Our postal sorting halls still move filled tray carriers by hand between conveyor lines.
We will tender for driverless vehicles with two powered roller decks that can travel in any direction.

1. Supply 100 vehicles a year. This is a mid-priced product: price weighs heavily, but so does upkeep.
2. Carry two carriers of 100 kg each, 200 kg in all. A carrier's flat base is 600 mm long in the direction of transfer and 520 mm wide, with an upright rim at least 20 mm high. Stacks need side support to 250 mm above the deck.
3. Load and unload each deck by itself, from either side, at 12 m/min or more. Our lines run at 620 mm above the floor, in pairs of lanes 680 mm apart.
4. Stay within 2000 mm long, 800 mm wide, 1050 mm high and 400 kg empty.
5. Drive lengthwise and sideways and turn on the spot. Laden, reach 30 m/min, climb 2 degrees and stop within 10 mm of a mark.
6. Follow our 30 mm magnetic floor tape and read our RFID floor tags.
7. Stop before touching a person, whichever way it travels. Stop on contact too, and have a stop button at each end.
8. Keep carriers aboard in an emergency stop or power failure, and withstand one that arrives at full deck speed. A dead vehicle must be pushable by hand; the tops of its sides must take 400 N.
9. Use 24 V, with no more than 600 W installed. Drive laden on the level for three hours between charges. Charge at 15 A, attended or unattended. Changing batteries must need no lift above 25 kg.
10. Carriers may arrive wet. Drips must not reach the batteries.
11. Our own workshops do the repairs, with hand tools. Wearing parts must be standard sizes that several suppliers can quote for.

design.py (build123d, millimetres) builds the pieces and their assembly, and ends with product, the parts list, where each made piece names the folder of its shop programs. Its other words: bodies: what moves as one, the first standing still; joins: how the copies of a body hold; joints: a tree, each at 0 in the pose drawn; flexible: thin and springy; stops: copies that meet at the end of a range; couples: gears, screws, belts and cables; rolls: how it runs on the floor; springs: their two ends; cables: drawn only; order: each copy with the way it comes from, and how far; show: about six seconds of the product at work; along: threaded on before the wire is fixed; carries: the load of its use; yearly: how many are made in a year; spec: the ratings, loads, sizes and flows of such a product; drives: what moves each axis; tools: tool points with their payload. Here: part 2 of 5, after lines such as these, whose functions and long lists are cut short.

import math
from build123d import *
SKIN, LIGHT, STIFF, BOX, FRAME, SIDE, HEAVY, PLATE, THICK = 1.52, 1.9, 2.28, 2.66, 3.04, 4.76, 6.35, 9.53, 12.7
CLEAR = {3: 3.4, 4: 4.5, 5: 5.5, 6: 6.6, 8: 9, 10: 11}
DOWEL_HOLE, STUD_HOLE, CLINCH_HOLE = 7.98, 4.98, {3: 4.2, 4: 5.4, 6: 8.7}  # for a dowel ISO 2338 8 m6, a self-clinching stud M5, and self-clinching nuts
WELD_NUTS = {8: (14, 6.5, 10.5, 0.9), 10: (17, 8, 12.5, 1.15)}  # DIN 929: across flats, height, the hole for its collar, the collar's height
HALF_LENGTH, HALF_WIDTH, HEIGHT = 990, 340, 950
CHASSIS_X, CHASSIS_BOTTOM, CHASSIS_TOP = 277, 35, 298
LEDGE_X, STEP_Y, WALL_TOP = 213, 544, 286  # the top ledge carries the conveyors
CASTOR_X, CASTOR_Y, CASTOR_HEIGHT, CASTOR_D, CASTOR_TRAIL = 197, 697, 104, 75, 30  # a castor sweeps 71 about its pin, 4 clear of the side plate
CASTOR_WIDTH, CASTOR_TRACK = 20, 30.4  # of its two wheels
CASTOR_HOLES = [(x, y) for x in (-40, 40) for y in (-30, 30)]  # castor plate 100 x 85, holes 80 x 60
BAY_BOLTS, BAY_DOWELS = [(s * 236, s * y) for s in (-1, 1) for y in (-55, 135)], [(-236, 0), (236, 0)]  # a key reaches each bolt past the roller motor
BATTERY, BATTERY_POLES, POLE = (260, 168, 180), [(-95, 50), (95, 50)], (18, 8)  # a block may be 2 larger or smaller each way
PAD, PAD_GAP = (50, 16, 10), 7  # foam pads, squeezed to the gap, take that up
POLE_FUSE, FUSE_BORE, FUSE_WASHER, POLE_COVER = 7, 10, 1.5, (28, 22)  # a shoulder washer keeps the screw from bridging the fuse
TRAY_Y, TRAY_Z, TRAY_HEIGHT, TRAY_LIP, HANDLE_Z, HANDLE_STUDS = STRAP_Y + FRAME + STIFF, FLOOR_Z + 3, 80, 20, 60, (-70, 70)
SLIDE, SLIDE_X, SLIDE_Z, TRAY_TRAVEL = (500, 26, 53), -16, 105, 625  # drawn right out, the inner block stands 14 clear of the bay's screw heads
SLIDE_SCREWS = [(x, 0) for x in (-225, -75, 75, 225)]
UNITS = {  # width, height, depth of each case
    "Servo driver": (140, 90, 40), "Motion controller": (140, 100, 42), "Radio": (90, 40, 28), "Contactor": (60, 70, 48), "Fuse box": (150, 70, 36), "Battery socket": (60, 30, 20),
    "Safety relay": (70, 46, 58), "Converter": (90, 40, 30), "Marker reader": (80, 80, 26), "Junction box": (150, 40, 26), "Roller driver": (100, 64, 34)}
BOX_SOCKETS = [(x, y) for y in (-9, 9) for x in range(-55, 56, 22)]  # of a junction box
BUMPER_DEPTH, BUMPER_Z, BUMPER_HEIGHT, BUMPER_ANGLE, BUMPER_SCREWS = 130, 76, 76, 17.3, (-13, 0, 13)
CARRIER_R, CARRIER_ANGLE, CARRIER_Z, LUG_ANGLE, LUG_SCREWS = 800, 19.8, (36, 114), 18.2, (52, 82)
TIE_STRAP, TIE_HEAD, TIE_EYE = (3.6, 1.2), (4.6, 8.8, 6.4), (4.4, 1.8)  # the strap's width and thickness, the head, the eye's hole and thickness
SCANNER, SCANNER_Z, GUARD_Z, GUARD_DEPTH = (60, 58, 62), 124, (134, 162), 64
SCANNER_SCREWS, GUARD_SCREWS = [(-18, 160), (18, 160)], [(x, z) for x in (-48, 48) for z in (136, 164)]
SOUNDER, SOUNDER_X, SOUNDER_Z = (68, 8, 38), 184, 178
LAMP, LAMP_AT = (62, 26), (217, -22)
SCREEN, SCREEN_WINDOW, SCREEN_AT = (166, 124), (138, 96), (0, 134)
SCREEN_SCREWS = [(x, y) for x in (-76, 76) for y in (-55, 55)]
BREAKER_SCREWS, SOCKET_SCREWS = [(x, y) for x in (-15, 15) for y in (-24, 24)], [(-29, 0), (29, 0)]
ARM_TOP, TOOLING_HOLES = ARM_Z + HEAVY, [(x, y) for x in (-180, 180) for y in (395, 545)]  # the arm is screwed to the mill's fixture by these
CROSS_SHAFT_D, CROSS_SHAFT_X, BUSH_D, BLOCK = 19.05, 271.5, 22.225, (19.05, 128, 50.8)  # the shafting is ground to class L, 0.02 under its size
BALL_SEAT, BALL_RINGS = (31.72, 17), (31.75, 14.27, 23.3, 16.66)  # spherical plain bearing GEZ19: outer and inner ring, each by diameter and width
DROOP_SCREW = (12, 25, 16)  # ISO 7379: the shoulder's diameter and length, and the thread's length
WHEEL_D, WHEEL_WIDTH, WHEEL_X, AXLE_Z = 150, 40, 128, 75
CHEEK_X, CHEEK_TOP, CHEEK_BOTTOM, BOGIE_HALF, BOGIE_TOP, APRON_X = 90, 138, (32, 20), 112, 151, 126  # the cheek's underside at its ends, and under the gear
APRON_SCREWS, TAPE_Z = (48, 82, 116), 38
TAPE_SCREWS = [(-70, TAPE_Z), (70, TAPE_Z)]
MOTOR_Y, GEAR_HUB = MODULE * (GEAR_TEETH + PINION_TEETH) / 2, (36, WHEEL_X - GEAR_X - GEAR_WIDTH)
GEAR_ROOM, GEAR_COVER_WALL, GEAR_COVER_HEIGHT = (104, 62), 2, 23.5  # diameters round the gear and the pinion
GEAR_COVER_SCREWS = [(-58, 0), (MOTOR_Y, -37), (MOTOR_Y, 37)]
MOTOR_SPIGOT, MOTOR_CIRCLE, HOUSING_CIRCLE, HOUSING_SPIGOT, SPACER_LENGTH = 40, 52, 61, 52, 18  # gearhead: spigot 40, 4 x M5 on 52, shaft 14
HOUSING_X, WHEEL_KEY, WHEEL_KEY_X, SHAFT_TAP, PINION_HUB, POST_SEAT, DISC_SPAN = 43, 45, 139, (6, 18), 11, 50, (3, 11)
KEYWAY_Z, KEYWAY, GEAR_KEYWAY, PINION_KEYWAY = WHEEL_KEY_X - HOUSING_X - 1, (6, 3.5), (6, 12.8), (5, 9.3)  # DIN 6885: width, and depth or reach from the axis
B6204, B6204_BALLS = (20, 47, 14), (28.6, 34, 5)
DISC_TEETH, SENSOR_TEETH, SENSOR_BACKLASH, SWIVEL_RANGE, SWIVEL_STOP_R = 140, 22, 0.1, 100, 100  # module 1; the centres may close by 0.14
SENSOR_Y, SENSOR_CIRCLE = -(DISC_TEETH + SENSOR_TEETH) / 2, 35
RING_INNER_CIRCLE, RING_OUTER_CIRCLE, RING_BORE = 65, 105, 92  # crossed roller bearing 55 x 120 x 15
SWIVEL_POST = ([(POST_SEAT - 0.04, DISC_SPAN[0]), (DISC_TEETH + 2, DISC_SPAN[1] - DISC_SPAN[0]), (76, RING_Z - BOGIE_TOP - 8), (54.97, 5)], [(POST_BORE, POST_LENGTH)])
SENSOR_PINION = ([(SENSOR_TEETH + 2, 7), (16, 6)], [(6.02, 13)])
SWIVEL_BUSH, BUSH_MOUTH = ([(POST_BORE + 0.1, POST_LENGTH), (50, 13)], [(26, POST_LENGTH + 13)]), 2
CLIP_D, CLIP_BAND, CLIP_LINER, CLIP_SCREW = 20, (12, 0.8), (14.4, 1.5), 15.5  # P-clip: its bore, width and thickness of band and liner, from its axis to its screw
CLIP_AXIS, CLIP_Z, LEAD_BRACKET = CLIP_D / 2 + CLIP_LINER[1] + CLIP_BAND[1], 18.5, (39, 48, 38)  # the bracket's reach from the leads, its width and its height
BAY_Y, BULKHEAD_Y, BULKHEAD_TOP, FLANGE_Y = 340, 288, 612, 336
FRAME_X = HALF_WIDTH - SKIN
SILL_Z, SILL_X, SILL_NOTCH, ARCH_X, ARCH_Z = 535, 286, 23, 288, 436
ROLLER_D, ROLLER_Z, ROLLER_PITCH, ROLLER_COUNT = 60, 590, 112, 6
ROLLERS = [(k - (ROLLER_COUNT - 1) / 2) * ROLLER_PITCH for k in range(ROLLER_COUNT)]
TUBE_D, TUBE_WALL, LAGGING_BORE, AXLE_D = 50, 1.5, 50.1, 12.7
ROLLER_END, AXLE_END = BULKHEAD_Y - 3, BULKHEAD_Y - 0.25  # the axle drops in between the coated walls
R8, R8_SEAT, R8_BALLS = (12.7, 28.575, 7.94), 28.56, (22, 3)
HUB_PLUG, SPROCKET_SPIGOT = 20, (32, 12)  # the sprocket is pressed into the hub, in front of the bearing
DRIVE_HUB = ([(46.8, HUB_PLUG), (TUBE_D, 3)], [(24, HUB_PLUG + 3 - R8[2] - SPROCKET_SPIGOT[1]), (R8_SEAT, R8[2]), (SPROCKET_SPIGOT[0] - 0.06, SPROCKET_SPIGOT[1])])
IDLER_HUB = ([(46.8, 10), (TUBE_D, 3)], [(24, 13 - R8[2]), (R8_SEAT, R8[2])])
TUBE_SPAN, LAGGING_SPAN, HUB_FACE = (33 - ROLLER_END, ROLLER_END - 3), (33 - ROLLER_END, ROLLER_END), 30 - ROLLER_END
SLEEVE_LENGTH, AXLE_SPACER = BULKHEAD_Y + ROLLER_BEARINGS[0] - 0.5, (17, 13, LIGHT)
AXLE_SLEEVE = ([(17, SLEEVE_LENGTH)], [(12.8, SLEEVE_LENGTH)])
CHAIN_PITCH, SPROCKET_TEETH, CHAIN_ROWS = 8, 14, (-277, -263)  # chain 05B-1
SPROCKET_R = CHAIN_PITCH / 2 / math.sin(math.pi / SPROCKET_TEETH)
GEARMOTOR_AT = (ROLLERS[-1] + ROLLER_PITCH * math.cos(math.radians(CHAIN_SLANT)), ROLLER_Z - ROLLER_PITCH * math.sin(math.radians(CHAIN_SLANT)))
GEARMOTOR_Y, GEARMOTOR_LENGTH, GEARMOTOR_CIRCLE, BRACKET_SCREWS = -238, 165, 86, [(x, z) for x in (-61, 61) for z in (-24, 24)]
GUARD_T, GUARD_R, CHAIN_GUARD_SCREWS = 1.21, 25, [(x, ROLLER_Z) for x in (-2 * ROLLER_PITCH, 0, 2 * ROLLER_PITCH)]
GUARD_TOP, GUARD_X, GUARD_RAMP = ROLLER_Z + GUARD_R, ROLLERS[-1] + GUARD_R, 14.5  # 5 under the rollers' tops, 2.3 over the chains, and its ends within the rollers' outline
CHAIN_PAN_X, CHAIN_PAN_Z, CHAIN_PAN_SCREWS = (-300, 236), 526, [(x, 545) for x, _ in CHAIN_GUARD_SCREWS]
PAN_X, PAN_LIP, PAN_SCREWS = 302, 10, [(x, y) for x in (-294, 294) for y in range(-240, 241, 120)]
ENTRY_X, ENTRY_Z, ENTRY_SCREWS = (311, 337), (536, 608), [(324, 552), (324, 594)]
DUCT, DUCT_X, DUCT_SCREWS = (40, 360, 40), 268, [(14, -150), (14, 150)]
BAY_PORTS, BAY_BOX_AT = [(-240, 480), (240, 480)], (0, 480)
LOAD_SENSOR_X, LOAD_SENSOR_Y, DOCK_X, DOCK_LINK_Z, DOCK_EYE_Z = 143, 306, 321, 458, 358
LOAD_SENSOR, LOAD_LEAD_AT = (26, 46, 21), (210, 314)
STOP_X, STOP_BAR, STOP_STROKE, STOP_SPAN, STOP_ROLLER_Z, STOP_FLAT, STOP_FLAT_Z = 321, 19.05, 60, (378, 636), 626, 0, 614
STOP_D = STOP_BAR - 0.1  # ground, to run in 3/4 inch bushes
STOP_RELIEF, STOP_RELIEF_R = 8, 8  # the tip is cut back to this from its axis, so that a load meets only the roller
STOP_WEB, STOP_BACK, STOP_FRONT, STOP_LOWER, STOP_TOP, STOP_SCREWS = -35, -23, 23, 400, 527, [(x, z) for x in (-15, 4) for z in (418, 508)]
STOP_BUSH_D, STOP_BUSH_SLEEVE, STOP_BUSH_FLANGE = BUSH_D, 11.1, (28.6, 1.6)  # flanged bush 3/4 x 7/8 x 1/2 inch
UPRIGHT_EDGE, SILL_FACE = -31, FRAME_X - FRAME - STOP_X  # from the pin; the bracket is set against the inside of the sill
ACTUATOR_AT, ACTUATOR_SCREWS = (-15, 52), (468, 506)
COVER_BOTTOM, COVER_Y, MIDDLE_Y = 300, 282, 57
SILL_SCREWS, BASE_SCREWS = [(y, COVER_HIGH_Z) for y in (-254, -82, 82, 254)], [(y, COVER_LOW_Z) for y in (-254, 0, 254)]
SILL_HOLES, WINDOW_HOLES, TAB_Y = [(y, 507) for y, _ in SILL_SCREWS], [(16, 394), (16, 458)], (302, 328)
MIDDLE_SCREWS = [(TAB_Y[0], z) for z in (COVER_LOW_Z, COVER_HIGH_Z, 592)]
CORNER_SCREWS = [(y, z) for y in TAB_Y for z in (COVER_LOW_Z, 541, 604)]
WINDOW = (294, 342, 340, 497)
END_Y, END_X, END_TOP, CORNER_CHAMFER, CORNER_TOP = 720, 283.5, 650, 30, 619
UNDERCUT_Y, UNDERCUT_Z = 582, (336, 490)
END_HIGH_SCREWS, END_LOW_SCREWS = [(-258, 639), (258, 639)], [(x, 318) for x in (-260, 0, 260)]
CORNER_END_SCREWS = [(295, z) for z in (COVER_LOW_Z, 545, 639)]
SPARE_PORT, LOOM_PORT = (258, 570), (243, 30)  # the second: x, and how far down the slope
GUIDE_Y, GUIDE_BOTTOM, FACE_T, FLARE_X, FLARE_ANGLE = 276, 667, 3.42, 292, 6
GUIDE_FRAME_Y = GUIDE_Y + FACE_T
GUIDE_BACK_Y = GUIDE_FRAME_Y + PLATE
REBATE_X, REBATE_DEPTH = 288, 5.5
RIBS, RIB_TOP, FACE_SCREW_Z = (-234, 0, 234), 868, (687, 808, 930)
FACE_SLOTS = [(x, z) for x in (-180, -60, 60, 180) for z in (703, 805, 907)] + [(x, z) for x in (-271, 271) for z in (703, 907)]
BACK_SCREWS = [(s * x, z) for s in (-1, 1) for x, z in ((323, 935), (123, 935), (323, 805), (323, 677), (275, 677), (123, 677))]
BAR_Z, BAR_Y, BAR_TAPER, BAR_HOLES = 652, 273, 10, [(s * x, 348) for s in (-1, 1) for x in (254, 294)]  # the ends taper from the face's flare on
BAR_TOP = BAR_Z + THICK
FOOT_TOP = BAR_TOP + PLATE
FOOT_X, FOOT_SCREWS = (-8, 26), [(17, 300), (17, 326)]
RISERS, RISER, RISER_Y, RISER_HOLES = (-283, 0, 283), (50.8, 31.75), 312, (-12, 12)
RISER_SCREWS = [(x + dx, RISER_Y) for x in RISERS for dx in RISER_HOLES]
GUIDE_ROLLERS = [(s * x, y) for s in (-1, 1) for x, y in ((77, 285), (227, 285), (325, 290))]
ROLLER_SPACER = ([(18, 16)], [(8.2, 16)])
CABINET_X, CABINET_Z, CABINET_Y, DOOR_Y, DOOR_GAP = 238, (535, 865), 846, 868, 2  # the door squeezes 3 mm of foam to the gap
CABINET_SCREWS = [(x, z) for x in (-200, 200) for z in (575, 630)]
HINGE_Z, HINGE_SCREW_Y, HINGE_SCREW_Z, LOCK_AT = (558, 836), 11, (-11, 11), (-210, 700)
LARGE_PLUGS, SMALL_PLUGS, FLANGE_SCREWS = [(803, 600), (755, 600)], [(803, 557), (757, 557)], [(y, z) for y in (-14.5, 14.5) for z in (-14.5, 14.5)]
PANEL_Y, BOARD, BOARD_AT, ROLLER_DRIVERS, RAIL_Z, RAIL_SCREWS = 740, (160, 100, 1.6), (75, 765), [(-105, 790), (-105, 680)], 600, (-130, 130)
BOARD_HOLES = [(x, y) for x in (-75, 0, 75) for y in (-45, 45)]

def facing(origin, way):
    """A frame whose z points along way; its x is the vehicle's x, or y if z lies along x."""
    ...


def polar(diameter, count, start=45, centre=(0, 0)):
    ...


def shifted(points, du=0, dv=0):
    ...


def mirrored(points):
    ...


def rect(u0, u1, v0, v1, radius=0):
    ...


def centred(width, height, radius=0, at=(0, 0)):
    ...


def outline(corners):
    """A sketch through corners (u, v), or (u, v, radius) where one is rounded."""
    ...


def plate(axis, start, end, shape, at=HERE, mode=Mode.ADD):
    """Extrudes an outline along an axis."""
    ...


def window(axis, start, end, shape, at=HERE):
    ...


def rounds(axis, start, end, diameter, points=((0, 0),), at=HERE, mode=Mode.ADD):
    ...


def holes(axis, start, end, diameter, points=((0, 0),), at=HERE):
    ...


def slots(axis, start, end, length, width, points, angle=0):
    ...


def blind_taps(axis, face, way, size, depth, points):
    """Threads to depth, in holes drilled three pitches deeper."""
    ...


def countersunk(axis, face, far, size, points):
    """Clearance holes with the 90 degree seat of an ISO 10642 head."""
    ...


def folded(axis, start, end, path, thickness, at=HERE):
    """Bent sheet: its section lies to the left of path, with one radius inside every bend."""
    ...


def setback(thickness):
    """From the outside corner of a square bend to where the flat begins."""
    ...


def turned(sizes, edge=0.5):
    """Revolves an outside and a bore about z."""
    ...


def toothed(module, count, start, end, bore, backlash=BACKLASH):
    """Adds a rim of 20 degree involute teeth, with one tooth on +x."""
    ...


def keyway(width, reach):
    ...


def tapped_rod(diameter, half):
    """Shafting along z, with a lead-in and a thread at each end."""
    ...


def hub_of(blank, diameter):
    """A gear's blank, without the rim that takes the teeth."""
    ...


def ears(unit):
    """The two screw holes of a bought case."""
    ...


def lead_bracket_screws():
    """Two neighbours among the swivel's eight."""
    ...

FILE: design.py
def make_gear_cover():
    """Screwed to the cheek, it keeps the grease in and the floor's grit out; the gear's hub runs in it with 0.5 all round."""
    with BuildPart() as part:  # about the wheel's axis, the cheek's face at z = 0
        for diameter, u in zip(GEAR_ROOM, (0, MOTOR_Y)):
            rounds("z", 0, GEAR_COVER_HEIGHT, diameter + 2 * GEAR_COVER_WALL, [(u, 0)])
        rounds("z", 0, GEAR_COVER_HEIGHT, 13, GEAR_COVER_SCREWS)
        for diameter, u in zip(GEAR_ROOM, (0, MOTOR_Y)):
            holes("z", 0, GEAR_COVER_HEIGHT - GEAR_COVER_WALL, diameter, [(u, 0)])
        holes("z", 0, GEAR_COVER_HEIGHT, GEAR_HUB[0] + 1)
        countersunk("z", GEAR_COVER_HEIGHT, 0, 4, GEAR_COVER_SCREWS)
    return part.part


def make_swivel_post():
    with BuildPart() as part:
        turned(hub_of(SWIVEL_POST, 124), 0.3)
        holes("z", 0, 30, CLEAR[5], polar(RING_INNER_CIRCLE, 8, 22.5))
        toothed(1, DISC_TEETH, *DISC_SPAN, 120, SENSOR_BACKLASH)
    return part.part


def make_swivel_bush():
    """It lines the post's bore, and its wide mouths keep the leads off every steel edge."""
    with BuildPart() as part:
        turned(SWIVEL_BUSH, BUSH_MOUTH)
    return part.part


def make_lead_bracket():
    """It carries a P-clip: under the yoke round the swivel's axis, and on the arm at the other end of the leads' loop."""
    reach, width, height = LEAD_BRACKET
    with BuildPart() as part:
        folded("y", -width / 2, width / 2, [(CLIP_AXIS, height), (CLIP_AXIS, 0), (reach, 0)], FRAME)
        holes("z", 0, FRAME, CLEAR[5], lead_bracket_screws())
        holes("x", CLIP_AXIS, CLIP_AXIS + FRAME, CLEAR[5], [(s * CLIP_SCREW, CLIP_Z) for s in (-1, 1)])
    return part.part


def make_sensor_pinion():
    with BuildPart() as part:
        turned(hub_of(SENSOR_PINION, 18.5), 0.3)
        holes("x", 0, 9, 3, [(0, 10)])
        toothed(1, SENSOR_TEETH, 0, SENSOR_PINION[0][0][1], 17, SENSOR_BACKLASH)
    return part.part


# ---------------------------------------------------------------- conveyor bay

def dock_screws(side):
    return [(side * DOCK_X, DOCK_LINK_Z + z) for z in (-26, 26)] + [(side * DOCK_X, DOCK_EYE_Z + z) for z in (-9, 9)]


def load_sensor_screws(side):
    return [(side * LOAD_SENSOR_X + x, LOAD_SENSOR_Y) for x in (-16, 16)]


def bulkhead(drive):
    """The end wall of a bay: the front one carries the gearmotor and the chain guard, the rear one the sensors."""
    web, flange, edge = (BULKHEAD_Y, BULKHEAD_Y + FRAME), (BULKHEAD_TOP - FRAME, BULKHEAD_TOP), FRAME_X - setback(FRAME)
    half = [(ARCH_X, ARCH_Z, 2), (ARCH_X, CHASSIS_TOP), (edge, CHASSIS_TOP), (edge, BULKHEAD_TOP - setback(FRAME) - 2)]
    with BuildPart() as part:
        plate("y", *web, half + mirrored(half))
        folded("x", 3 - edge, edge - 3, [(FLANGE_Y, BULKHEAD_TOP), (BULKHEAD_Y, BULKHEAD_TOP), (BULKHEAD_Y, ROLLER_Z)], FRAME)
        for s in (-1, 1):
            path = [(s * (edge - 10), BULKHEAD_Y), (s * FRAME_X, BULKHEAD_Y), (s * FRAME_X, FLANGE_Y)][::s]
            folded("z", CHASSIS_TOP, 330, path, FRAME)
            folded("z", 505, 600, path, FRAME)
            plate("x", s * FRAME_X, s * (FRAME_X - FRAME), rect(BULKHEAD_Y + 8, FLANGE_Y, 590, BULKHEAD_TOP - 0.5))
        holes("y", *web, CLINCH_HOLE[6], ENTRY_SCREWS + mirrored(ENTRY_SCREWS))
        holes("x", -FRAME_X, FRAME_X, 5, sorted(set(MIDDLE_SCREWS + CORNER_SCREWS)))
        holes("y", *web, 8.4, [(x, ROLLER_Z) for x in ROLLERS])
        holes("y", *web, 50, BAY_PORTS[drive:])
        holes("z", *flange, CLINCH_HOLE[6], RISER_SCREWS)
        if drive:
            holes("y", *web, CLINCH_HOLE[6], shifted(BRACKET_SCREWS, -GEARMOTOR_AT[0], GEARMOTOR_AT[1]))
            holes("y", *web, CLEAR[4], CHAIN_GUARD_SCREWS + CHAIN_PAN_SCREWS)
        else:
            holes("y", *web, 4, shifted(ears("Junction box"), *BAY_BOX_AT))
            for s in (-1, 1):
                holes("y", *web, 3, dock_screws(s))
                holes("y", *web, 7, [(s * DOCK_X, DOCK_LINK_Z), (s * DOCK_X, DOCK_EYE_Z)])
                holes("z", *flange, 3, load_sensor_screws(s))
                holes("z", *flange, 14, [(s * LOAD_LEAD_AT[0], LOAD_LEAD_AT[1])])
    return part.part


def make_drive_bulkhead():
    return bulkhead(drive=True)


def make_sensor_bulkhead():
    return bulkhead(drive=False)


def make_gusset():
    web, flange = BULKHEAD_Y + FRAME, BULKHEAD_TOP - FRAME
    with BuildPart() as part:
        plate("x", -FRAME / 2, FRAME / 2, [(web, 515), (web + 8, 515), (FLANGE_Y - 3, flange - 10), (FLANGE_Y - 3, flange), (web + 5, flange), (web, flange - 5)])
    return part.part


def make_base_rail():
    foot = (CHASSIS_TOP, CHASSIS_TOP + FRAME)
    with BuildPart() as part:
        folded("y", -BULKHEAD_Y, BULKHEAD_Y, [(LEDGE_X + 5, CHASSIS_TOP), (FRAME_X, CHASSIS_TOP), (FRAME_X, 330)], FRAME)
        for s in (-1, 1):
            window("z", *foot, rect(0, ARCH_X, s * 200, s * (BULKHEAD_Y + 20), 10))
        holes("z", *foot, CLEAR[10], [p for p in BAY_BOLTS if p[0] > 0])
        slots("z", *foot, 10.4, 8.4, BAY_DOWELS[1:])
        holes("z", *foot, 4, shifted(DUCT_SCREWS, DUCT_X))
        holes("z", *foot, 12, shifted([(0, 0), ACTUATOR_AT], STOP_X))  # for the hexagon key
        holes("x", 0, FRAME_X, 5, BASE_SCREWS)
    return part.part


def make_sill_rail():
    top = (SILL_Z - FRAME, SILL_Z)
    with BuildPart() as part:
        folded("y", -BULKHEAD_Y, BULKHEAD_Y, [(FRAME_X, 502), (FRAME_X, SILL_Z), (SILL_X, SILL_Z)], FRAME)
        for s in (-1, 1):
            window("z", *top, rect(0, 304, s * 252, s * (BULKHEAD_Y + 20), 4))  # the motor's chain passes
        window("z", SILL_Z - 8, SILL_Z, rect(STOP_X - SILL_NOTCH / 2, HALF_WIDTH + 5, -SILL_NOTCH / 2, SILL_NOTCH / 2, 2))
        holes("z", *top, 4, [p for p in PAN_SCREWS if p[0] > 0])
        holes("x", 0, FRAME_X, 5, SILL_SCREWS)
    return part.part


def make_portal():
    faces, edge = (END_Y - SKIN - FRAME, END_Y - SKIN), HALF_WIDTH - CORNER_CHAMFER - 3
    half = [(END_X, UNDERCUT_Z[1] + 22, 2), (END_X, COVER_BOTTOM + 2), (edge, COVER_BOTTOM + 2), (edge, END_TOP - 1, 3)]
    with BuildPart() as part:
        plate("y", *faces, half + mirrored(half))
        holes("y", *faces, 5, END_HIGH_SCREWS + CORNER_END_SCREWS + mirrored(CORNER_END_SCREWS))
        holes("y", *faces, CLINCH_HOLE[6], CABINET_SCREWS)
        holes("y", *faces, 16, [(x, ROLLER_Z) for x in ROLLERS])  # for the hexagon key
        holes("y", *faces, 34, [SPARE_PORT])
        window("y", *faces, rect(-140, 140, 534, 566, 15))
    return part.part


def make_horn():
    back, web = UNDERCUT_Y - 6, BAY_Y + BULKHEAD_Y + FRAME
    with BuildPart() as part:
        plate("x", 0, FRAME, [(back, COVER_BOTTOM + 2), (END_Y - SKIN - FRAME, COVER_BOTTOM + 2), (END_Y - SKIN - FRAME, 575), (web, 575), (web, 410, 2), (back, 350, 5)])
    return part.part


def make_tie_bar():
    with BuildPart() as part:
        plate("y", -FRAME, 0, rect(-END_X, END_X, COVER_BOTTOM + 2, UNDERCUT_Z[0] - 2))
        holes("y", -FRAME, 0, 5, END_LOW_SCREWS)
    return part.part


def make_pan():
    with BuildPart() as part:
        folded("x", -PAN_X, PAN_X, [(HUB_FACE + 0.3, GUARD_TOP - SILL_Z - 1), (HUB_FACE + 0.3, 0), (BULKHEAD_Y - 1, 0), (BULKHEAD_Y - 1, PAN_LIP)], SKIN)
        slots("y", HUB_FACE, LAGGING_SPAN[0], 200, TUBE_D + 4, [(x, ROLLER_Z - SILL_Z + 98 - TUBE_D / 2) for x in ROLLERS], 90)  # this wall screens the chains
        holes("z", 0, SKIN, CLEAR[4], PAN_SCREWS)
        holes("z", 0, SKIN, 28, BAY_BOLTS)  # for the hexagon key
    return part.part


def make_entry_block():
    with BuildPart() as part:
        plate("y", -HEAVY, 0, rect(ENTRY_X[0] - ENTRY_SCREWS[0][0], ENTRY_X[1] - ENTRY_SCREWS[0][0], *ENTRY_Z, 1.5))
        countersunk("y", -HEAVY, 0, 6, [(0, z) for _, z in ENTRY_SCREWS])
    return part.part


def make_motor_bracket():
    top = GEARMOTOR_Y + BULKHEAD_Y - FRAME
    half = [(42, top), (42, 0), (71, 0)]
    with BuildPart() as part:
        folded("z", -40, 40, mirrored(half) + half, FRAME)
        folded("x", -37, 37, [(3, -50), (top + FRAME, -50), (top + FRAME, -30)], FRAME)  # this flap guards the sprocket from below
        holes("y", top, top + FRAME, 36)
        holes("y", top, top + FRAME, CLEAR[5], polar(GEARMOTOR_CIRCLE, 4))
        slots("y", 0, FRAME, 14, CLEAR[6], BRACKET_SCREWS, 90)  # to tension the chain, from behind the side cover
    return part.part


def make_chain_guard():
    edge, flat = HUB_FACE - 1, GUARD_X - GUARD_RAMP
    half = [(GUARD_X, SILL_Z + 3), (GUARD_X, GUARD_TOP - GUARD_RAMP), (flat, GUARD_TOP)]
    with BuildPart() as part:
        folded("x", 3 - flat, flat - 3, [(edge, GUARD_TOP), (-BULKHEAD_Y, GUARD_TOP), (-BULKHEAD_Y, 601)], GUARD_T)
        folded("y", 3.5 - BULKHEAD_Y, edge, half + mirrored(half), GUARD_T)
        for x, z in CHAIN_GUARD_SCREWS:
            plate("y", -BULKHEAD_Y, GUARD_T - BULKHEAD_Y, [(x - 12, 605), (x - 12, z - 9, 4), (x + 12, z - 9, 4), (x + 12, 605)])
        holes("y", -BULKHEAD_Y, 0, CLINCH_HOLE[4], CHAIN_GUARD_SCREWS)
    return part.part


def make_chain_pan():
    """It catches the chains' oil and dust, and reaches under the pan's wall. The motor's chain passes its end, outside the battery box's curb."""
    (near, far), floor, rim, edge = CHAIN_PAN_X, CHAIN_PAN_Z, SILL_Z - 1, HUB_FACE + 2.5
    with BuildPart() as part:
        folded("x", near + 3.5, far - 3.5, [(-BULKHEAD_Y, CHAIN_PAN_SCREWS[0][1] + 9), (-BULKHEAD_Y, floor), (edge, floor), (edge, rim)], GUARD_T)
        folded("y", 3.5 - BULKHEAD_Y, edge - 3.5, [(near, rim), (near, floor), (far, floor), (far, rim)], GUARD_T)
        holes("y", -BULKHEAD_Y, 0, CLINCH_HOLE[4], CHAIN_PAN_SCREWS)
    return part.part


def make_roller_tube():
    with BuildPart() as part:
        rounds("z", *TUBE_SPAN, TUBE_D)
        holes("z", *TUBE_SPAN, TUBE_D - 2 * TUBE_WALL)
    return part.part


def make_roller_lagging():
    with BuildPart() as part:
        rounds("z", *LAGGING_SPAN, ROLLER_D)
        holes("z", *LAGGING_SPAN, LAGGING_BORE)
    return part.part


def make_roller_axle():
    with BuildPart() as part:
        tapped_rod(AXLE_D, AXLE_END)
    return part.part


def make_drive_hub():
    with BuildPart() as part:
        turned(DRIVE_HUB)
    return part.part


def make_idler_hub():
    with BuildPart() as part:
        turned(IDLER_HUB)
    return part.part


def make_axle_spacer():
    outside, bore, thickness = AXLE_SPACER
    with BuildPart() as part:
        rounds("z", 0, thickness, outside)
        holes("z", 0, thickness, bore)
    return part.part


def make_axle_sleeve():
    with BuildPart() as part:
        turned(AXLE_SLEEVE, 0.3)
    return part.part


def make_stop_upright():
    """Welded between the base rail and the sill, it takes the push of a load on the stop in its own plane."""
    edge, low, high = SILL_FACE, CHASSIS_TOP + FRAME, SILL_Z - FRAME
    with BuildPart() as part:  # about the pin
        plate("y", STOP_BACK - SIDE, STOP_BACK, [(UPRIGHT_EDGE, low), (edge - 4, low), (edge, low + 4), (edge, high - 4), (edge - 4, high), (UPRIGHT_EDGE, high)])
        slots("y", STOP_BACK - SIDE, STOP_BACK, CLEAR[6] + 2, CLEAR[6], STOP_SCREWS)
    return part.part


def make_stop_bracket():
    """Its upper flange bears on the sill, so the upper bush's load goes straight into the frame and doesn't twist the web."""
    with BuildPart() as part:  # about the pin
        folded("x", STOP_WEB + setback(SIDE) + 1, SILL_FACE, [(STOP_FRONT, STOP_TOP), (STOP_BACK, STOP_TOP), (STOP_BACK, STOP_LOWER), (STOP_FRONT, STOP_LOWER)], SIDE)
        folded("z", ACTUATOR_SCREWS[0] - 9, ACTUATOR_SCREWS[1] + 9, [(STOP_WEB, ACTUATOR_AT[1] + 14), (STOP_WEB, STOP_BACK), (0, STOP_BACK)], SIDE)
        holes("z", STOP_LOWER, STOP_TOP, STOP_BUSH_D)
        holes("y", STOP_BACK, STOP_BACK + SIDE, CLINCH_HOLE[6], STOP_SCREWS)
        holes("x", STOP_WEB, STOP_WEB + SIDE, CLEAR[4], [(ACTUATOR_AT[1], z) for z in ACTUATOR_SCREWS])
    return part.part


def make_stop_pin():
    """Piston-rod steel, bought quenched and tempered to 30 HRC (yield 750 MPa or more), so it is as strong in its core as in its skin."""
    with BuildPart() as part:
        rounds("z", *STOP_SPAN, STOP_D)
        window("x", -STOP_D, STOP_D, rect(STOP_FLAT, STOP_D, STOP_FLAT_Z, STOP_SPAN[1]))
        window("y", -STOP_D, STOP_D, rect(-2 * STOP_D, -STOP_RELIEF, STOP_FLAT_Z, STOP_SPAN[1] + STOP_D, STOP_RELIEF_R))
        holes("y", -STOP_D, STOP_D, 8, [(0, STOP_ROLLER_Z)])
        blind_taps("z", STOP_SPAN[0], 1, 6, 14, [(0, 0)])
    return part.part


def make_stop_arm():
    reach, turn = math.hypot(*ACTUATOR_AT), math.degrees(math.atan2(ACTUATOR_AT[1], ACTUATOR_AT[0]))
    with BuildPart() as part:
        with BuildSketch():
            with Locations((ACTUATOR_AT[0] / 2, ACTUATOR_AT[1] / 2)):
                SlotCenterToCenter(reach, 20, rotation=turn)
        extrude(amount=-SIDE)
        holes("z", -SIDE, 0, CLEAR[6], [(0, 0), ACTUATOR_AT])
    return part.part


# ---------------------------------------------------------------- covers

def make_side_cover():
    with BuildPart() as part:
        plate("x", 0, SKIN, rect(-COVER_Y, COVER_Y, COVER_BOTTOM, SILL_Z, 1))
        holes("x", 0, SKIN, CLEAR[5], SILL_SCREWS + BASE_SCREWS)
        holes("x", 0, SKIN, 2.5, SILL_HOLES)
    return part.part


def middle_screws():
    return [(s * (BAY_Y - y), z) for y, z in MIDDLE_SCREWS for s in (-1, 1)]


def make_middle_cover():
    with BuildPart() as part:
        plate("x", 0, SKIN, rect(-MIDDLE_Y, MIDDLE_Y, COVER_BOTTOM, BULKHEAD_TOP, 1))
        window("x", 0, SKIN, rect(WINDOW[0] - BAY_Y, WINDOW[1] - BAY_Y + 5, *WINDOW[2:], 2))
        holes("x", 0, SKIN, CLEAR[5], middle_screws())
        holes("x", 0, SKIN, CLEAR[3], WINDOW_HOLES)
    return part.part

def corner_cover(side, windowed):
    start, knee, front = BAY_Y + COVER_Y + 1, END_Y - CORNER_CHAMFER, HALF_WIDTH - CORNER_CHAMFER
    with BuildPart() as part:
        folded("z", COVER_BOTTOM, CORNER_TOP - 5, [(HALF_WIDTH, start), (HALF_WIDTH, knee), (front, END_Y), (END_X, END_Y)], SKIN)
        folded("y", start, knee - 5, [(HALF_WIDTH, 600), (HALF_WIDTH, CORNER_TOP), (front + 2, CORNER_TOP)], SKIN)
        plate("z", CORNER_TOP - SKIN, CORNER_TOP, [(front + 2, knee - 10), (HALF_WIDTH - 4.5, knee - 10), (HALF_WIDTH - 4.5, knee + 4.5), (front + 2, END_Y - 2)])
        plate("y", END_Y - SKIN, END_Y, [(END_X, 600), (front - 4, 600), (front - 4, END_TOP, 2), (END_X, END_TOP, 2)])
        holes("x", FRAME_X, HALF_WIDTH, CLEAR[5], shifted(CORNER_SCREWS, BAY_Y))
        holes("y", END_Y - SKIN, END_Y, CLEAR[5], CORNER_END_SCREWS)
        if windowed:
            window("x", FRAME_X, HALF_WIDTH, rect(BAY_Y + WINDOW[0], BAY_Y + WINDOW[1], *WINDOW[2:], 2))
        if side < 0:
            mirror(about=Plane.YZ, mode=Mode.REPLACE)
    return part.part


def make_front_right_corner():
    return corner_cover(1, windowed=False)


def make_front_left_corner():
    return corner_cover(-1, windowed=False)


def make_rear_left_corner():
    return corner_cover(1, windowed=True)


def make_rear_right_corner():
    return corner_cover(-1, windowed=True)


def loom_port():
    """On the slope of the front cover, z pointing out of it."""
    down = Vector(0, UNDERCUT_Y - END_Y, UNDERCUT_Z[0] - UNDERCUT_Z[1]).normalized()
    return facing(Vector(LOOM_PORT[0], END_Y, UNDERCUT_Z[1]) + down * (LOOM_PORT[1] + 8), (0, -down.Z, down.Y))


def end_cover(front):
    with BuildPart() as part:
        folded("x", 0.5 - END_X, END_X - 0.5, [(UNDERCUT_Y, COVER_BOTTOM + 2), (UNDERCUT_Y, UNDERCUT_Z[0]), (END_Y, UNDERCUT_Z[1]), (END_Y, END_TOP)], SKIN)
        holes("y", UNDERCUT_Y - SKIN, END_Y, CLEAR[5], END_HIGH_SCREWS + END_LOW_SCREWS)
        if front:
            holes("y", END_Y - SKIN, END_Y, CLEAR[6], CABINET_SCREWS)
            holes("y", END_Y - SKIN, END_Y, 25, [SPARE_PORT])
            holes("z", -SKIN - 1, 1, 50, at=loom_port())
    return part.part


def make_front_cover():
    return end_cover(front=True)


def make_rear_cover():
    return end_cover(front=False)


# ---------------------------------------------------------------- guides

def guide_bar(back, corner, spare=()):
    half = [(FLARE_X, BAR_Y), (HALF_WIDTH, BAR_Y + BAR_TAPER), (HALF_WIDTH, back - corner), (HALF_WIDTH - corner, back)]
    with BuildPart() as part:
        plate("z", BAR_Z, BAR_TOP, half + mirrored(half))
        countersunk("z", BAR_TOP, BAR_Z, 6, RISER_SCREWS)
        holes("z", BAR_Z, BAR_TOP, 6, [p for x in RIBS for p in shifted(FOOT_SCREWS, x)])
        holes("z", BAR_Z, BAR_TOP, 8, GUIDE_ROLLERS)
        if spare:
            countersunk("z", BAR_TOP, BAR_Z, 6, spare)
    return part.part


def make_end_guide_bar():
    return guide_bar(END_Y - BAY_Y, CORNER_CHAMFER, BAR_HOLES)


def make_middle_guide_bar():
    return guide_bar(BAY_Y - 2, 4)


def make_riser():
    with BuildPart() as part:
        plate("z", 0, BAR_Z - BULKHEAD_TOP, centred(*RISER))
        holes("z", 0, BAR_Z - BULKHEAD_TOP, CLEAR[6], [(x, 0) for x in RISER_HOLES])
    return part.part


def make_roller_spacer():
    with BuildPart() as part:
        turned(ROLLER_SPACER)
    return part.part


def make_rib_foot():
    with BuildPart() as part:
        plate("z", BAR_TOP, FOOT_TOP, rect(*FOOT_X, GUIDE_BACK_Y, FLANGE_Y, 1.5))
        holes("z", BAR_TOP, FOOT_TOP, CLEAR[6], FOOT_SCREWS)
    return part.part


def make_rib():
    with BuildPart() as part:
        plate("x", -PLATE / 2, PLATE / 2, [(GUIDE_BACK_Y, FOOT_TOP), (FLANGE_Y - 2, FOOT_TOP), (GUIDE_BACK_Y + 5, RIB_TOP), (GUIDE_BACK_Y, RIB_TOP)])
        blind_taps("y", GUIDE_BACK_Y, 1, 4, 10, [(0, z) for z in FACE_SCREW_Z[:2]])
    return part.part


def make_guide_frame():
    faces = (GUIDE_FRAME_Y, GUIDE_BACK_Y)
    with BuildPart() as part:
        plate("y", *faces, rect(2 - HALF_WIDTH, HALF_WIDTH - 2, GUIDE_BOTTOM, HEIGHT - 0.5, 5))
        for s in (-1, 1):
            window("y", *faces, rect(s * 14, s * (RIBS[2] - 14), GUIDE_BOTTOM + 22, HEIGHT - 28, 12))
            window("y", *faces, rect(s * (RIBS[2] + 14), s * 310, GUIDE_BOTTOM + 22, HEIGHT - 28, 12))
            window("y", GUIDE_FRAME_Y, GUIDE_FRAME_Y + REBATE_DEPTH, rect(s * REBATE_X, s * HALF_WIDTH, GUIDE_BOTTOM, HEIGHT))
        holes("y", *faces, CLEAR[4], [(x, z) for x in RIBS for z in FACE_SCREW_Z[:2]])
        holes("y", *faces, 4, [(x, FACE_SCREW_Z[2]) for x in RIBS])
        holes("y", *faces, 5, BACK_SCREWS)
    return part.part


def make_guide_face():
    half = [(FLARE_X, GUIDE_Y), (HALF_WIDTH, GUIDE_Y + (HALF_WIDTH - FLARE_X) * math.tan(math.radians(FLARE_ANGLE)))]
    with BuildPart() as part:
        folded("z", GUIDE_BOTTOM, HEIGHT, mirrored(half) + half, FACE_T)
        fillet([e for e in part.edges() if abs(e.center().X) > HALF_WIDTH - 1 and e.length < FACE_T + 0.1], 5)
        countersunk("y", GUIDE_Y, GUIDE_FRAME_Y, 4, [(x, z) for x in RIBS for z in FACE_SCREW_Z])
        slots("y", GUIDE_Y, GUIDE_FRAME_Y, 10, 3.5, FACE_SLOTS)
    return part.part


def make_guide_back():
    faces, notch = (GUIDE_BACK_Y, GUIDE_BACK_Y + SKIN), FOOT_TOP + 4
    with BuildPart() as part:
        plate("y", *faces, rect(-HALF_WIDTH, HALF_WIDTH, GUIDE_BOTTOM, HEIGHT, 5))
        for x in RIBS:
            window("y", *faces, shifted([(-10, BAR_Z), (FOOT_X[1] + 2, BAR_Z), (FOOT_X[1] + 2, notch), (10, notch), (10, RIB_TOP + 1), (-10, RIB_TOP + 1)], x))
        holes("y", *faces, CLEAR[5], BACK_SCREWS)
    return part.part


# ---------------------------------------------------------------- cabinet

def open_box(floor, rim):
    """Four walls folded up from a floor at y = floor to y = rim. The corners stay open, where the maker welds and dresses them"""
    (low, high), back, way = CABINET_Z, setback(SKIN), 1 if rim > floor else -1
    folded("z", low + back, high - back, [(-CABINET_X, rim), (-CABINET_X, floor), (CABINET_X, floor), (CABINET_X, rim)][::way], SKIN)
    folded("x", back - CABINET_X, CABINET_X - back, [(rim, high), (floor, high), (floor, low), (rim, low)][::way], SKIN)
    for s, z, inward in ((-1, low, 1), (1, high, -1)):
        plate("x", s * CABINET_X, s * (CABINET_X - SKIN), rect(floor + way * (back + 1.5), rim, low + SKIN + 0.2, high - SKIN - 0.2))
        plate("z", z, z + inward * SKIN, rect(SKIN + 0.2 - CABINET_X, CABINET_X - SKIN - 0.2, floor + way * (back + 1.5), rim))


def hinge_screws(way):
    return [(CABINET_Y + DOOR_GAP / 2 + way * HINGE_SCREW_Y, z + dz) for z in HINGE_Z for dz in HINGE_SCREW_Z]


def make_cabinet():
    wall = (CABINET_X - SKIN, CABINET_X)
    with BuildPart() as part:
        open_box(END_Y, CABINET_Y)
        holes("y", END_Y, END_Y + SKIN, CLEAR[6], CABINET_SCREWS)
        holes("x", *wall, CLINCH_HOLE[4], hinge_screws(-1))
        holes("x", *wall, 28.5, LARGE_PLUGS)
        holes("x", *wall, CLINCH_HOLE[3], [p for at in LARGE_PLUGS for p in shifted(FLANGE_SCREWS, *at)])
        holes("x", *wall, 20.3, SMALL_PLUGS)
    return part.part


def make_cabinet_rim():
    x, low, high = CABINET_X - SKIN, CABINET_Z[0] + SKIN, CABINET_Z[1] - SKIN
    with BuildPart() as part:
        plate("y", CABINET_Y - SKIN, CABINET_Y, rect(-x, x, low, high, 1))
        window("y", CABINET_Y - SKIN, CABINET_Y, rect(15 - x, x - 15, low + 15, high - 15, 5))
    return part.part


def make_cabinet_door():
    with BuildPart() as part:
        open_box(DOOR_Y, CABINET_Y + DOOR_GAP)
        holes("x", CABINET_X - SKIN, CABINET_X, CLINCH_HOLE[4], hinge_screws(1))
        holes("y", DOOR_Y - SKIN, DOOR_Y, 19.2, [LOCK_AT])
    return part.part


def panel_nuts():
    return [p for at in ROLLER_DRIVERS for p in shifted(ears("Roller driver"), *at)] + [(x, RAIL_Z) for x in RAIL_SCREWS]


def make_mounting_plate():
    faces = (PANEL_Y - LIGHT, PANEL_Y)
    half = [(180, faces[0]), (180, END_Y + SKIN), (215, END_Y + SKIN)]
    with BuildPart() as part:
        folded("z", 560, 842, mirrored(half) + half, LIGHT)
        holes("y", END_Y, END_Y + 5, CLEAR[6], CABINET_SCREWS)
        holes("y", *faces, 4.2, shifted(BOARD_HOLES, *BOARD_AT))
        holes("y", *faces, CLINCH_HOLE[4], panel_nuts())
    return part.part


def make_conveyor_board():
    with BuildPart() as part:
        plate("z", 0, BOARD[2], centred(*BOARD[:2]))
        holes("z", 0, BOARD[2], 3.2, BOARD_HOLES)
    return part.part


# ---------------------------------------------------------------- standard parts and bought units

STANDARDS = {"Cap screw": "ISO4762", "Button screw": "ISO7380", "Countersunk screw": "ISO10642", "Set screw": "ISO4026"}
HEADS = {3: (5.5, 5.7, 2.5), 4: (7, 7.6, 3), 5: (8.5, 9.5, 4), 6: (10, 10.5, 5), 8: (13, 14, 6), 10: (16, 17.5, 8)}  # cap head, button head, key


def hexagon(across):
    return polar(across / math.cos(math.pi / 6), 6, 0)


def make_screw(kind, size, length):
    r, (cap, button, key) = size / 2, HEADS[size]
    head = {"Cap screw": [(cap / 2, 0), (cap / 2, 0.9 * size), (cap / 2 - 0.1 * size, size)], "Set screw": [],
            "Button screw": [(button / 2, 0), (button / 2, 0.1 * size), (0.4 * button, 0.36 * size), (0.25 * button, 0.55 * size)], "Countersunk screw": [(1.12 * size, 0)]}[kind]
    top, key = head[-1][1] if head else 0, {"Cap screw": key, "Set screw": r}.get(kind, 0.62 * size)
    with BuildPart() as part:
        revolve(Plane.XZ * outline([(0, -length), (0.8 * r, -length), (r, 0.2 * r - length), (r, -0.62 * size if kind == "Countersunk screw" else 0), *head, (0, top)]), Axis.Z)
        window("z", top - 0.38 * size, top, hexagon(key))
    return part.part


def make_ring(outside, bore, width, start=0):
    """A washer, a nut's plain ring or one ring of a bearing."""
    with BuildPart() as part:
        rounds("z", start, start + width, outside)
        holes("z", start, start + width, bore)
    return part.part


def make_nut(across, size, height):
    with BuildPart() as part:
        plate("z", 0, height, hexagon(across))
        holes("z", 0, height, size)
    return part.part


def make_lock_nut(across, size, height, overall):
    with BuildPart() as part:
        add(make_nut(across, size, height))
        add(make_ring(0.9 * across, size, overall - height, height))
    return part.part


def make_weld_nut(size):
    across, height, hole, collar = WELD_NUTS[size]
    with BuildPart() as part:
        add(make_nut(across, size, height))
        add(make_ring(hole - 0.1, size, collar, -collar))
    return part.part


def make_stack(start, *steps, bore=0):
    """Round steps (diameter, length) in a row along z."""
    with BuildPart() as part:
        z = start
        for diameter, length in steps:
            rounds("z", z, z + length, diameter)
            z += length
        if bore:
            holes("z", start, z, bore)
    return part.part


def make_dowel():
    with BuildPart() as part:
        turned(([(8, 20)], []), 0.8)
    return part.part


def make_droop_screw():
    diameter, shoulder, thread_length = DROOP_SCREW
    with BuildPart() as part:  # the shoulder's end at z = 0
        add(make_stack(-thread_length, (10, thread_length), (diameter, shoulder), (18, 9)))
        window("z", shoulder + 4, shoulder + 9, hexagon(6))
    return part.part


def make_pivot_bearing():
    outer, narrow, inner, wide = BALL_RINGS
    with BuildPart() as part:  # the outer ring's face at z = 0
        turned(([(outer, narrow)], [(inner - 2, narrow)]), 0.6)
        add(make_ring(inner, CROSS_SHAFT_D, wide, (narrow - wide) / 2))
    return part.part


def make_roller_bearing_ring(outer):
    (bore, outside, width), (track, band) = R8, R8_BALLS
    with BuildPart() as part:
        if outer:
            add(make_ring(outside, 18.1, width))
            holes("z", (width - band) / 2 - 0.05, (width + band) / 2 + 0.05, track + 0.1)
        else:
            add(make_ring(18, bore, width))
            add(make_ring(track, bore, band, (width - band) / 2))
    return part.part


def make_wheel_bearing_ring(outer):
    (bore, outside, width), (ring, track, band) = B6204, B6204_BALLS
    with BuildPart() as part:
        if outer:
            add(make_ring(outside, ring + 0.1, width))
            holes("z", (width - band) / 2 - 0.05, (width + band) / 2 + 0.05, track + 0.1)
        else:
            add(make_ring(ring, bore, width))
            add(make_ring(track, bore, band, (width - band) / 2))
    return part.part


def make_grommet(hole, panel):
    return make_stack(-panel - 2.2, (hole + 4, 2.2), (hole, panel), (hole + 6, 2.2), bore=hole - 6)


def make_unit(name):
    """A case on a base with two ears, with its terminals along the upper edge."""
    width, height, depth = UNITS[name]
    with BuildPart() as part:
        plate("z", 0, 2, centred(width + 24, min(height, 30), 4))
        plate("z", 0, depth, centred(width, height, 3))
        holes("z", 0, 2, CLEAR[4], ears(name))
        if name in ("Servo driver", "Roller driver", "Converter"):
            for k in range(-4, 5):  # cooling ribs
                window("z", depth - 5, depth, centred(width / 20, height, 0, (k * width / 10, 0)))
        if name == "Junction box":
            rounds("z", depth, depth + 5, 10, BOX_SOCKETS)
        elif name not in ("Marker reader", "Battery socket"):
            plate("z", 6, 20, centred(width - 12, 8, 0, (0, height / 2 + 2)))
    return part.part


def make_battery():
    with BuildPart() as part:
        plate("z", 0, BATTERY[2], centred(*BATTERY[:2], 6))
        fillet(part.edges().group_by(Axis.Z)[0], 3)
        rounds("z", BATTERY[2], BATTERY[2] + POLE[1], POLE[0], BATTERY_POLES)
        holes("z", BATTERY[2] - 2, BATTERY[2] + POLE[1], 6, BATTERY_POLES)
    return part.part


def make_battery_pad():
    with BuildPart() as part:  # at its free thickness
        plate("z", 0, PAD[2], centred(*PAD[:2]))
    return part.part


def make_pole_cover():
    diameter, height = POLE_COVER
    with BuildPart() as part:  # the lead leaves along x
        rounds("z", 0, height, diameter)
        fillet(part.edges().group_by(Axis.Z)[-1], 3)
        holes("z", 0, height - 2, POLE[0] - 0.5)
        window("z", 0, POLE[1] + POLE_FUSE + 1, rect(0, diameter, -4.5, 4.5))
    return part.part


def make_tray_handle():
    """A flat strap, which rises when it is pulled."""
    end = HANDLE_STUDS[1]
    half = [(end - 12, 0), (end - 26, 5), (0, 5), (0, 9), (end - 25, 9), (end - 11, 2), (end + 10, 2), (end + 10, 0)]
    with BuildPart() as part:
        plate("y", -11, 11, half)
        mirror(about=Plane.YZ)
        holes("z", 0, 2, CLEAR[5], [(u, 0) for u in HANDLE_STUDS])
    return part.part


def make_slide_rail(moving):
    """y points away from the tray. The rails that run out are drawn as one, with the lever that frees their lock"""
    length, thickness, height = SLIDE
    with BuildPart() as part:
        if moving:
            plate("x", -length / 2, length / 2, rect(0, thickness - 7, 6 - height / 2, height / 2 - 6, 2))
            plate("x", -length / 2 - 5, -length / 2, rect(4, thickness - 9, -10, 10, 2))
            holes("y", 0, 7, 5, SLIDE_SCREWS)
        else:
            plate("x", -length / 2, length / 2, rect(6, thickness, -height / 2, height / 2, 2))
            window("x", -length / 2, length / 2, rect(0, thickness - 6.5, 5.9 - height / 2, height / 2 - 5.9))
            holes("y", 0, thickness, 5, SLIDE_SCREWS)
    return part.part


def make_clip_band():
    """The lower leg lies on z = 0, and the leads run along y."""
    width, t = CLIP_BAND
    r, knee, upper, end = CLIP_AXIS - t / 2, 1.5 + t / 2, 1.5 * t + 0.2, CLIP_SCREW + width / 2
    fall = math.degrees(math.asin((CLIP_AXIS - upper - knee) / (r + knee)))
    root = (r + knee) * math.cos(math.radians(fall))
    with BuildPart() as part:
        with BuildLine(Plane.XZ) as path:
            Line((end, t / 2), (0, t / 2))
            CenterArc((0, CLIP_AXIS), r, -90, -270 - fall)
            CenterArc((root, upper + knee), knee, 180 - fall, 90 + fall)
            Line((root, upper), (end, upper))
        with BuildSketch(Plane((end, 0, t / 2), (0, 1, 0), (-1, 0, 0))):
            Rectangle(width, t)
        sweep(path=path.line)
        holes("z", 0, 5, 5.3, [(CLIP_SCREW, 0)])
        fillet(part.edges().filter_by(Axis.Z).group_by(Axis.X)[-1], 0.4 * width)
    return part.part


def make_clip_liner():
    (width, t), (wide, thick) = CLIP_BAND, CLIP_LINER
    with BuildPart() as part:
        with BuildSketch(Plane.YZ) as channel:  # it grips the band's edges
            add(outline(rect(-wide / 2, wide / 2, -0.8, t + thick)))
            add(outline(centred(width + 0.1, t + 0.1, 0, (0, t / 2))), mode=Mode.SUBTRACT)
            add(outline(centred(width - 4, 1.2, 0, (0, -0.5))), mode=Mode.SUBTRACT)
        extrude(amount=8)
        revolve(channel.sketch, Axis((0, 0, CLIP_AXIS), (0, 1, 0)), 299)
        split(bisect_by=Plane.XY)  # the screw presses its lips flat
    return part.part


def tie_axis(bundle):
    """Where the middle of a tied bundle lies: beside the screw, and above the seat."""
    return bundle / 2 + TIE_EYE[0] + TIE_HEAD[0], (bundle + TIE_STRAP[1] + TIE_HEAD[2]) / 2


def make_cable_tie(bundle):
    """Drawn tight, with its tail cut off. The eye lies on z = 0, and the leads run along y."""
    (width, t), (hole, eye), (x, z) = TIE_STRAP, TIE_EYE, tie_axis(bundle)
    with BuildPart() as part:
        for reach, mode in ((bundle / 2 + t, Mode.ADD), (bundle / 2, Mode.SUBTRACT)):
            rounds("y", -width / 2, width / 2, 2 * reach, [(x, z)], mode=mode)
            plate("y", -width / 2, width / 2, rect(x - reach, x, z - reach, z), mode=mode)
        plate("z", 0, TIE_HEAD[2], centred(*TIE_HEAD[:2], 1.3, (hole + TIE_HEAD[0] / 2, 0)))
        plate("z", 0, eye, rect(0, hole + 1, -0.7 * hole, 0.7 * hole))
        rounds("z", 0, eye, TIE_HEAD[1])
        holes("z", 0, eye, hole)
    return part.part


def make_battery_plug():
    depth = UNITS["Battery socket"][2]
    with BuildPart() as part:
        plate("z", depth, depth + 12, centred(28, 24, 3, (14, 0)))
    return part.part


def make_castor_plate():
    with BuildPart() as part:
        plate("z", -3, 0, centred(100, 85, 7))
        holes("z", -3, 0, CLEAR[8], CASTOR_HOLES)
        rounds("z", -8, -3, 58)
        rounds("z", -16, -8, 12)
    return part.part


def make_castor_fork():
    """A stem between the two wheels."""
    axle, stem, end = (CASTOR_TRAIL, CASTOR_D / 2 - CASTOR_HEIGHT), (CASTOR_TRACK - CASTOR_WIDTH) / 2 - 0.2, (CASTOR_TRACK + CASTOR_WIDTH) / 2
    with BuildPart() as part:
        plate("x", -stem, stem, [(-26, -20), (30, -20), (axle[0] + 16, axle[1] - 14, 10), (axle[0] - 14, axle[1] - 14, 10)])
        rounds("z", -22, -8.1, 64)
        holes("z", -16.1, -8, 12.2)
        rounds("x", -end - 0.2, end + 0.2, 12, [axle])
        for s in (-1, 1):
            rounds("x", s * (end + 0.2), s * (end + 3), 20, [axle])
    return part.part


def make_castor_wheel():
    with BuildPart() as part:
        rounds("z", -CASTOR_WIDTH / 2, CASTOR_WIDTH / 2, CASTOR_D)
        fillet(part.edges().filter_by(GeomType.CIRCLE), 3)
        holes("z", -CASTOR_WIDTH, CASTOR_WIDTH, 12.1)
    return part.part


def make_safety_edge():
    r, h = CARRIER_R, BUMPER_HEIGHT / 2
    section = [(r, -h), (r + BUMPER_DEPTH - 12, -h, 6), (r + BUMPER_DEPTH, -9, 8), (r + BUMPER_DEPTH, 9, 8), (r + BUMPER_DEPTH - 12, h, 6), (r, h)]
    with BuildPart() as part:
        revolve(Rot(0, 0, -BUMPER_ANGLE) * (Plane.YZ * outline(section)), Axis.Z, 2 * BUMPER_ANGLE)
        for angle in BUMPER_SCREWS:
            holes("y", r - 1, r + 12, 5, at=Rot(0, 0, angle))
    return part.part


def make_scanner():
    width, depth, height = SCANNER
    with BuildPart() as part:
        plate("z", SCANNER_Z, SCANNER_Z + height - 8, [(-width / 2, 0), (width / 2, 0), (width / 2, depth, 20), (-width / 2, depth, 20)])
        plate("z", SCANNER_Z, SCANNER_Z + height, centred(width, 14, 0, (0, 7)))
        rounds("z", SCANNER_Z, SCANNER_Z + height - 4, 46, [(0, depth - 25)])
        holes("y", 0, 8, 4, SCANNER_SCREWS)
    return part.part


def make_sounder():
    with BuildPart() as part:
        plate("y", 0, SOUNDER[1], centred(SOUNDER[0], SOUNDER[2], 4))
        holes("y", 0, 6.5, 4, [(-24, 0), (24, 0)])
    return part.part


def make_lamp():
    with BuildPart() as part:
        plate("z", 0, 5, centred(*LAMP, 8))
        fillet(part.edges().group_by(Axis.Z)[-1], 2)
        rounds("z", -12, 0, 12)
    return part.part


def make_touchscreen():
    with BuildPart() as part:
        plate("z", 0, 6, centred(*SCREEN, 6))
        chamfer(part.edges().group_by(Axis.Z)[-1], 1.5)
        plate("z", -30, 0, centred(SCREEN_WINDOW[0] - 1, SCREEN_WINDOW[1] - 1, 2))
        window("z", 4, 6, centred(112, 84))
        holes("z", 0, 5.2, 3, SCREEN_SCREWS)
    return part.part


def make_touchscreen_glass():
    with BuildPart() as part:
        plate("z", 4, 5, centred(112, 84))
    return part.part


def make_stop_button():
    with BuildPart() as part:
        revolve(Plane.XZ * outline([(0, 6), (15, 6), (15, 13), (20, 15, 1), (20, 22, 3), (0, 23)]), Axis.Z)
    return part.part


def make_stop_contacts():
    with BuildPart() as part:
        rounds("z", 0, 12, 29)
        plate("z", 12, 45, centred(22, 38, 1))
        holes("z", 0, 12, 22)
    return part.part


def make_push_button():
    with BuildPart() as part:
        add(make_stack(-30, (19, 30), (24, 2.5)))
        window("z", 1, 2.5, Face(Wire.make_circle(7.5), [Wire.make_circle(6.5)]))
    return part.part


def make_breaker():
    with BuildPart() as part:
        plate("z", -42, 0, centred(38, 58, 2))
        plate("z", 0, 4, centred(18, 36, 1))
        plate("x", -6, 6, [(-6, 4), (4, 4), (11, 15), (5, 17)])
        holes("z", -7, 0, 3, BREAKER_SCREWS)
    return part.part


def make_key_switch():
    with BuildPart() as part:
        add(make_stack(-30, (19, 30), (25, 2), (17, 3)))
        window("z", 1, 5, centred(9, 2))
    return part.part


def make_charging_socket():
    with BuildPart() as part:
        add(make_stack(-26, (30, 26), (46, 3), (40, 6)))
        plate("z", 0, 2, centred(2 * SOCKET_SCREWS[1][0] + 10, 10, 4))
        holes("z", 0, 2, CLEAR[3], SOCKET_SCREWS)
    return part.part


def make_swivel_outer_ring():
    with BuildPart() as part:
        add(make_ring(120, 85.2, 15))
        holes("z", 0, 15, CLEAR[5], polar(RING_OUTER_CIRCLE, 8, 22.5))
        holes("z", 9.6, 15, 9.5, polar(RING_OUTER_CIRCLE, 8, 22.5))
    return part.part


def make_swivel_inner_ring():
    with BuildPart() as part:
        add(make_ring(85, 55, 15))
        holes("z", 0, 15, 5, polar(RING_INNER_CIRCLE, 8, 22.5))
    return part.part


def make_angle_sensor():
    with BuildPart() as part:
        add(make_stack(-2, (25, 2), (41, 38)))
        holes("z", -2, 12, 6.1)
        holes("z", 0, 6, 3, polar(SENSOR_CIRCLE, 3, -90))
    return part.part


def make_angle_sensor_shaft():
    with BuildPart() as part:  # from the pinion's underside
        rounds("z", 0.5, ARM_TOP + 11 - BOGIE_TOP, 6)
        window("z", 0, 13.5, rect(2.5, 4, -3, 3))
    return part.part


def make_wheel_motor():
    with BuildPart() as part:  # the gearhead's face at z = 0
        add(make_stack(-62, (60, 62), (MOTOR_SPIGOT - 0.03, 3)))
        plate("z", -140, -62, centred(60, 60, 8))
        plate("z", -172, -140, centred(57, 57, 12))  # brake and encoder
        plate("z", -93, -78, rect(-37, -30, -8, 14, 2))  # plug
        holes("z", -20, 3, 14.1)
        holes("z", -10, 0, 5, polar(MOTOR_CIRCLE, 4))
    return part.part


def make_keyed_shaft(diameter, length, key):
    """A gearhead's output shaft with its key, from the flange at z = 0."""
    with BuildPart() as part:
        rounds("z", -20, length, diameter)
        plate("z", length - key - 2, length - 2, rect(0, diameter / 2 + 2, -2.49, 2.49))
    return part.part


def make_wheel_key():
    with BuildPart() as part:
        plate("x", 0, 6, centred(5.98, WHEEL_KEY, 2.98))
    return part.part


def make_wheel_centre():
    with BuildPart() as part:
        turned(([(WHEEL_D - 24, WHEEL_WIDTH)], [(20.02, WHEEL_WIDTH)]))
        for start, end in ((0, 13), (WHEEL_WIDTH - 13, WHEEL_WIDTH)):
            window("z", start, end, Face(Wire.make_circle(56), [Wire.make_circle(21)]))
        keyway(*GEAR_KEYWAY)
    return part.part


def make_wheel_tread():
    with BuildPart() as part:
        revolve(Plane.XZ * outline([(WHEEL_D / 2 - 12, 0), (WHEEL_D / 2, 0, 6), (WHEEL_D / 2, WHEEL_WIDTH, 6), (WHEEL_D / 2 - 12, WHEEL_WIDTH)]), Axis.Z)
    return part.part


def make_tape_sensor():
    with BuildPart() as part:
        plate("y", 0, 17, centred(165, 26, 2, (0, TAPE_Z)))
        holes("y", 0, 17, CLEAR[4], TAPE_SCREWS)
    return part.part


def make_gearmotor():
    with BuildPart() as part:  # the gearhead's face at z = 0
        plate("z", -56, 0, centred(80, 80, 6))
        rounds("z", -125, -56, 76)
        rounds("z", -GEARMOTOR_LENGTH, -125, 70)  # brake
        rounds("z", 0, 2, 35.6)
        holes("z", -20, 2, 15.1)
        holes("z", -12, 0, 5, polar(GEARMOTOR_CIRCLE, 4))
    return part.part


def sprocket_rim(middle):
    step, corners = 2 * math.pi / SPROCKET_TEETH, []
    for k in range(SPROCKET_TEETH):
        for r, turn in ((-2.7, -0.12), (-2.7, 0.12), (-0.6, 0.35), (1.8, 0.44), (1.8, 0.56), (-0.6, 0.65)):
            corners.append(Vector(SPROCKET_R + r, 0).rotate(Axis.Z, math.degrees((k + 0.5 + turn) * step)))
    plate("z", middle - 1.35, middle + 1.35, Face(Wire.make_polygon(corners)))


def make_double_sprocket():
    with BuildPart() as part:
        rounds("z", HUB_FACE, HUB_FACE + SPROCKET_SPIGOT[1] - 0.3, SPROCKET_SPIGOT[0])
        rounds("z", HUB_FACE - 2, HUB_FACE, 36)
        rounds("z", CHAIN_ROWS[0] - 5, HUB_FACE, 27)
        for row in CHAIN_ROWS:
            sprocket_rim(row)
        holes("z", -BULKHEAD_Y, 0, 19)
    return part.part


def make_motor_sprocket():
    with BuildPart() as part:  # the gearhead's face at z = 0
        row = GEARMOTOR_Y - CHAIN_ROWS[1]
        rounds("z", row - 15, row, 26)
        sprocket_rim(row)
        holes("z", 0, 40, 15.02)
        window("z", 0, 40, rect(0, 9.8, -2.5, 2.5))
        holes("x", 0, 16, 4, [(0, row - 10)])
    return part.part
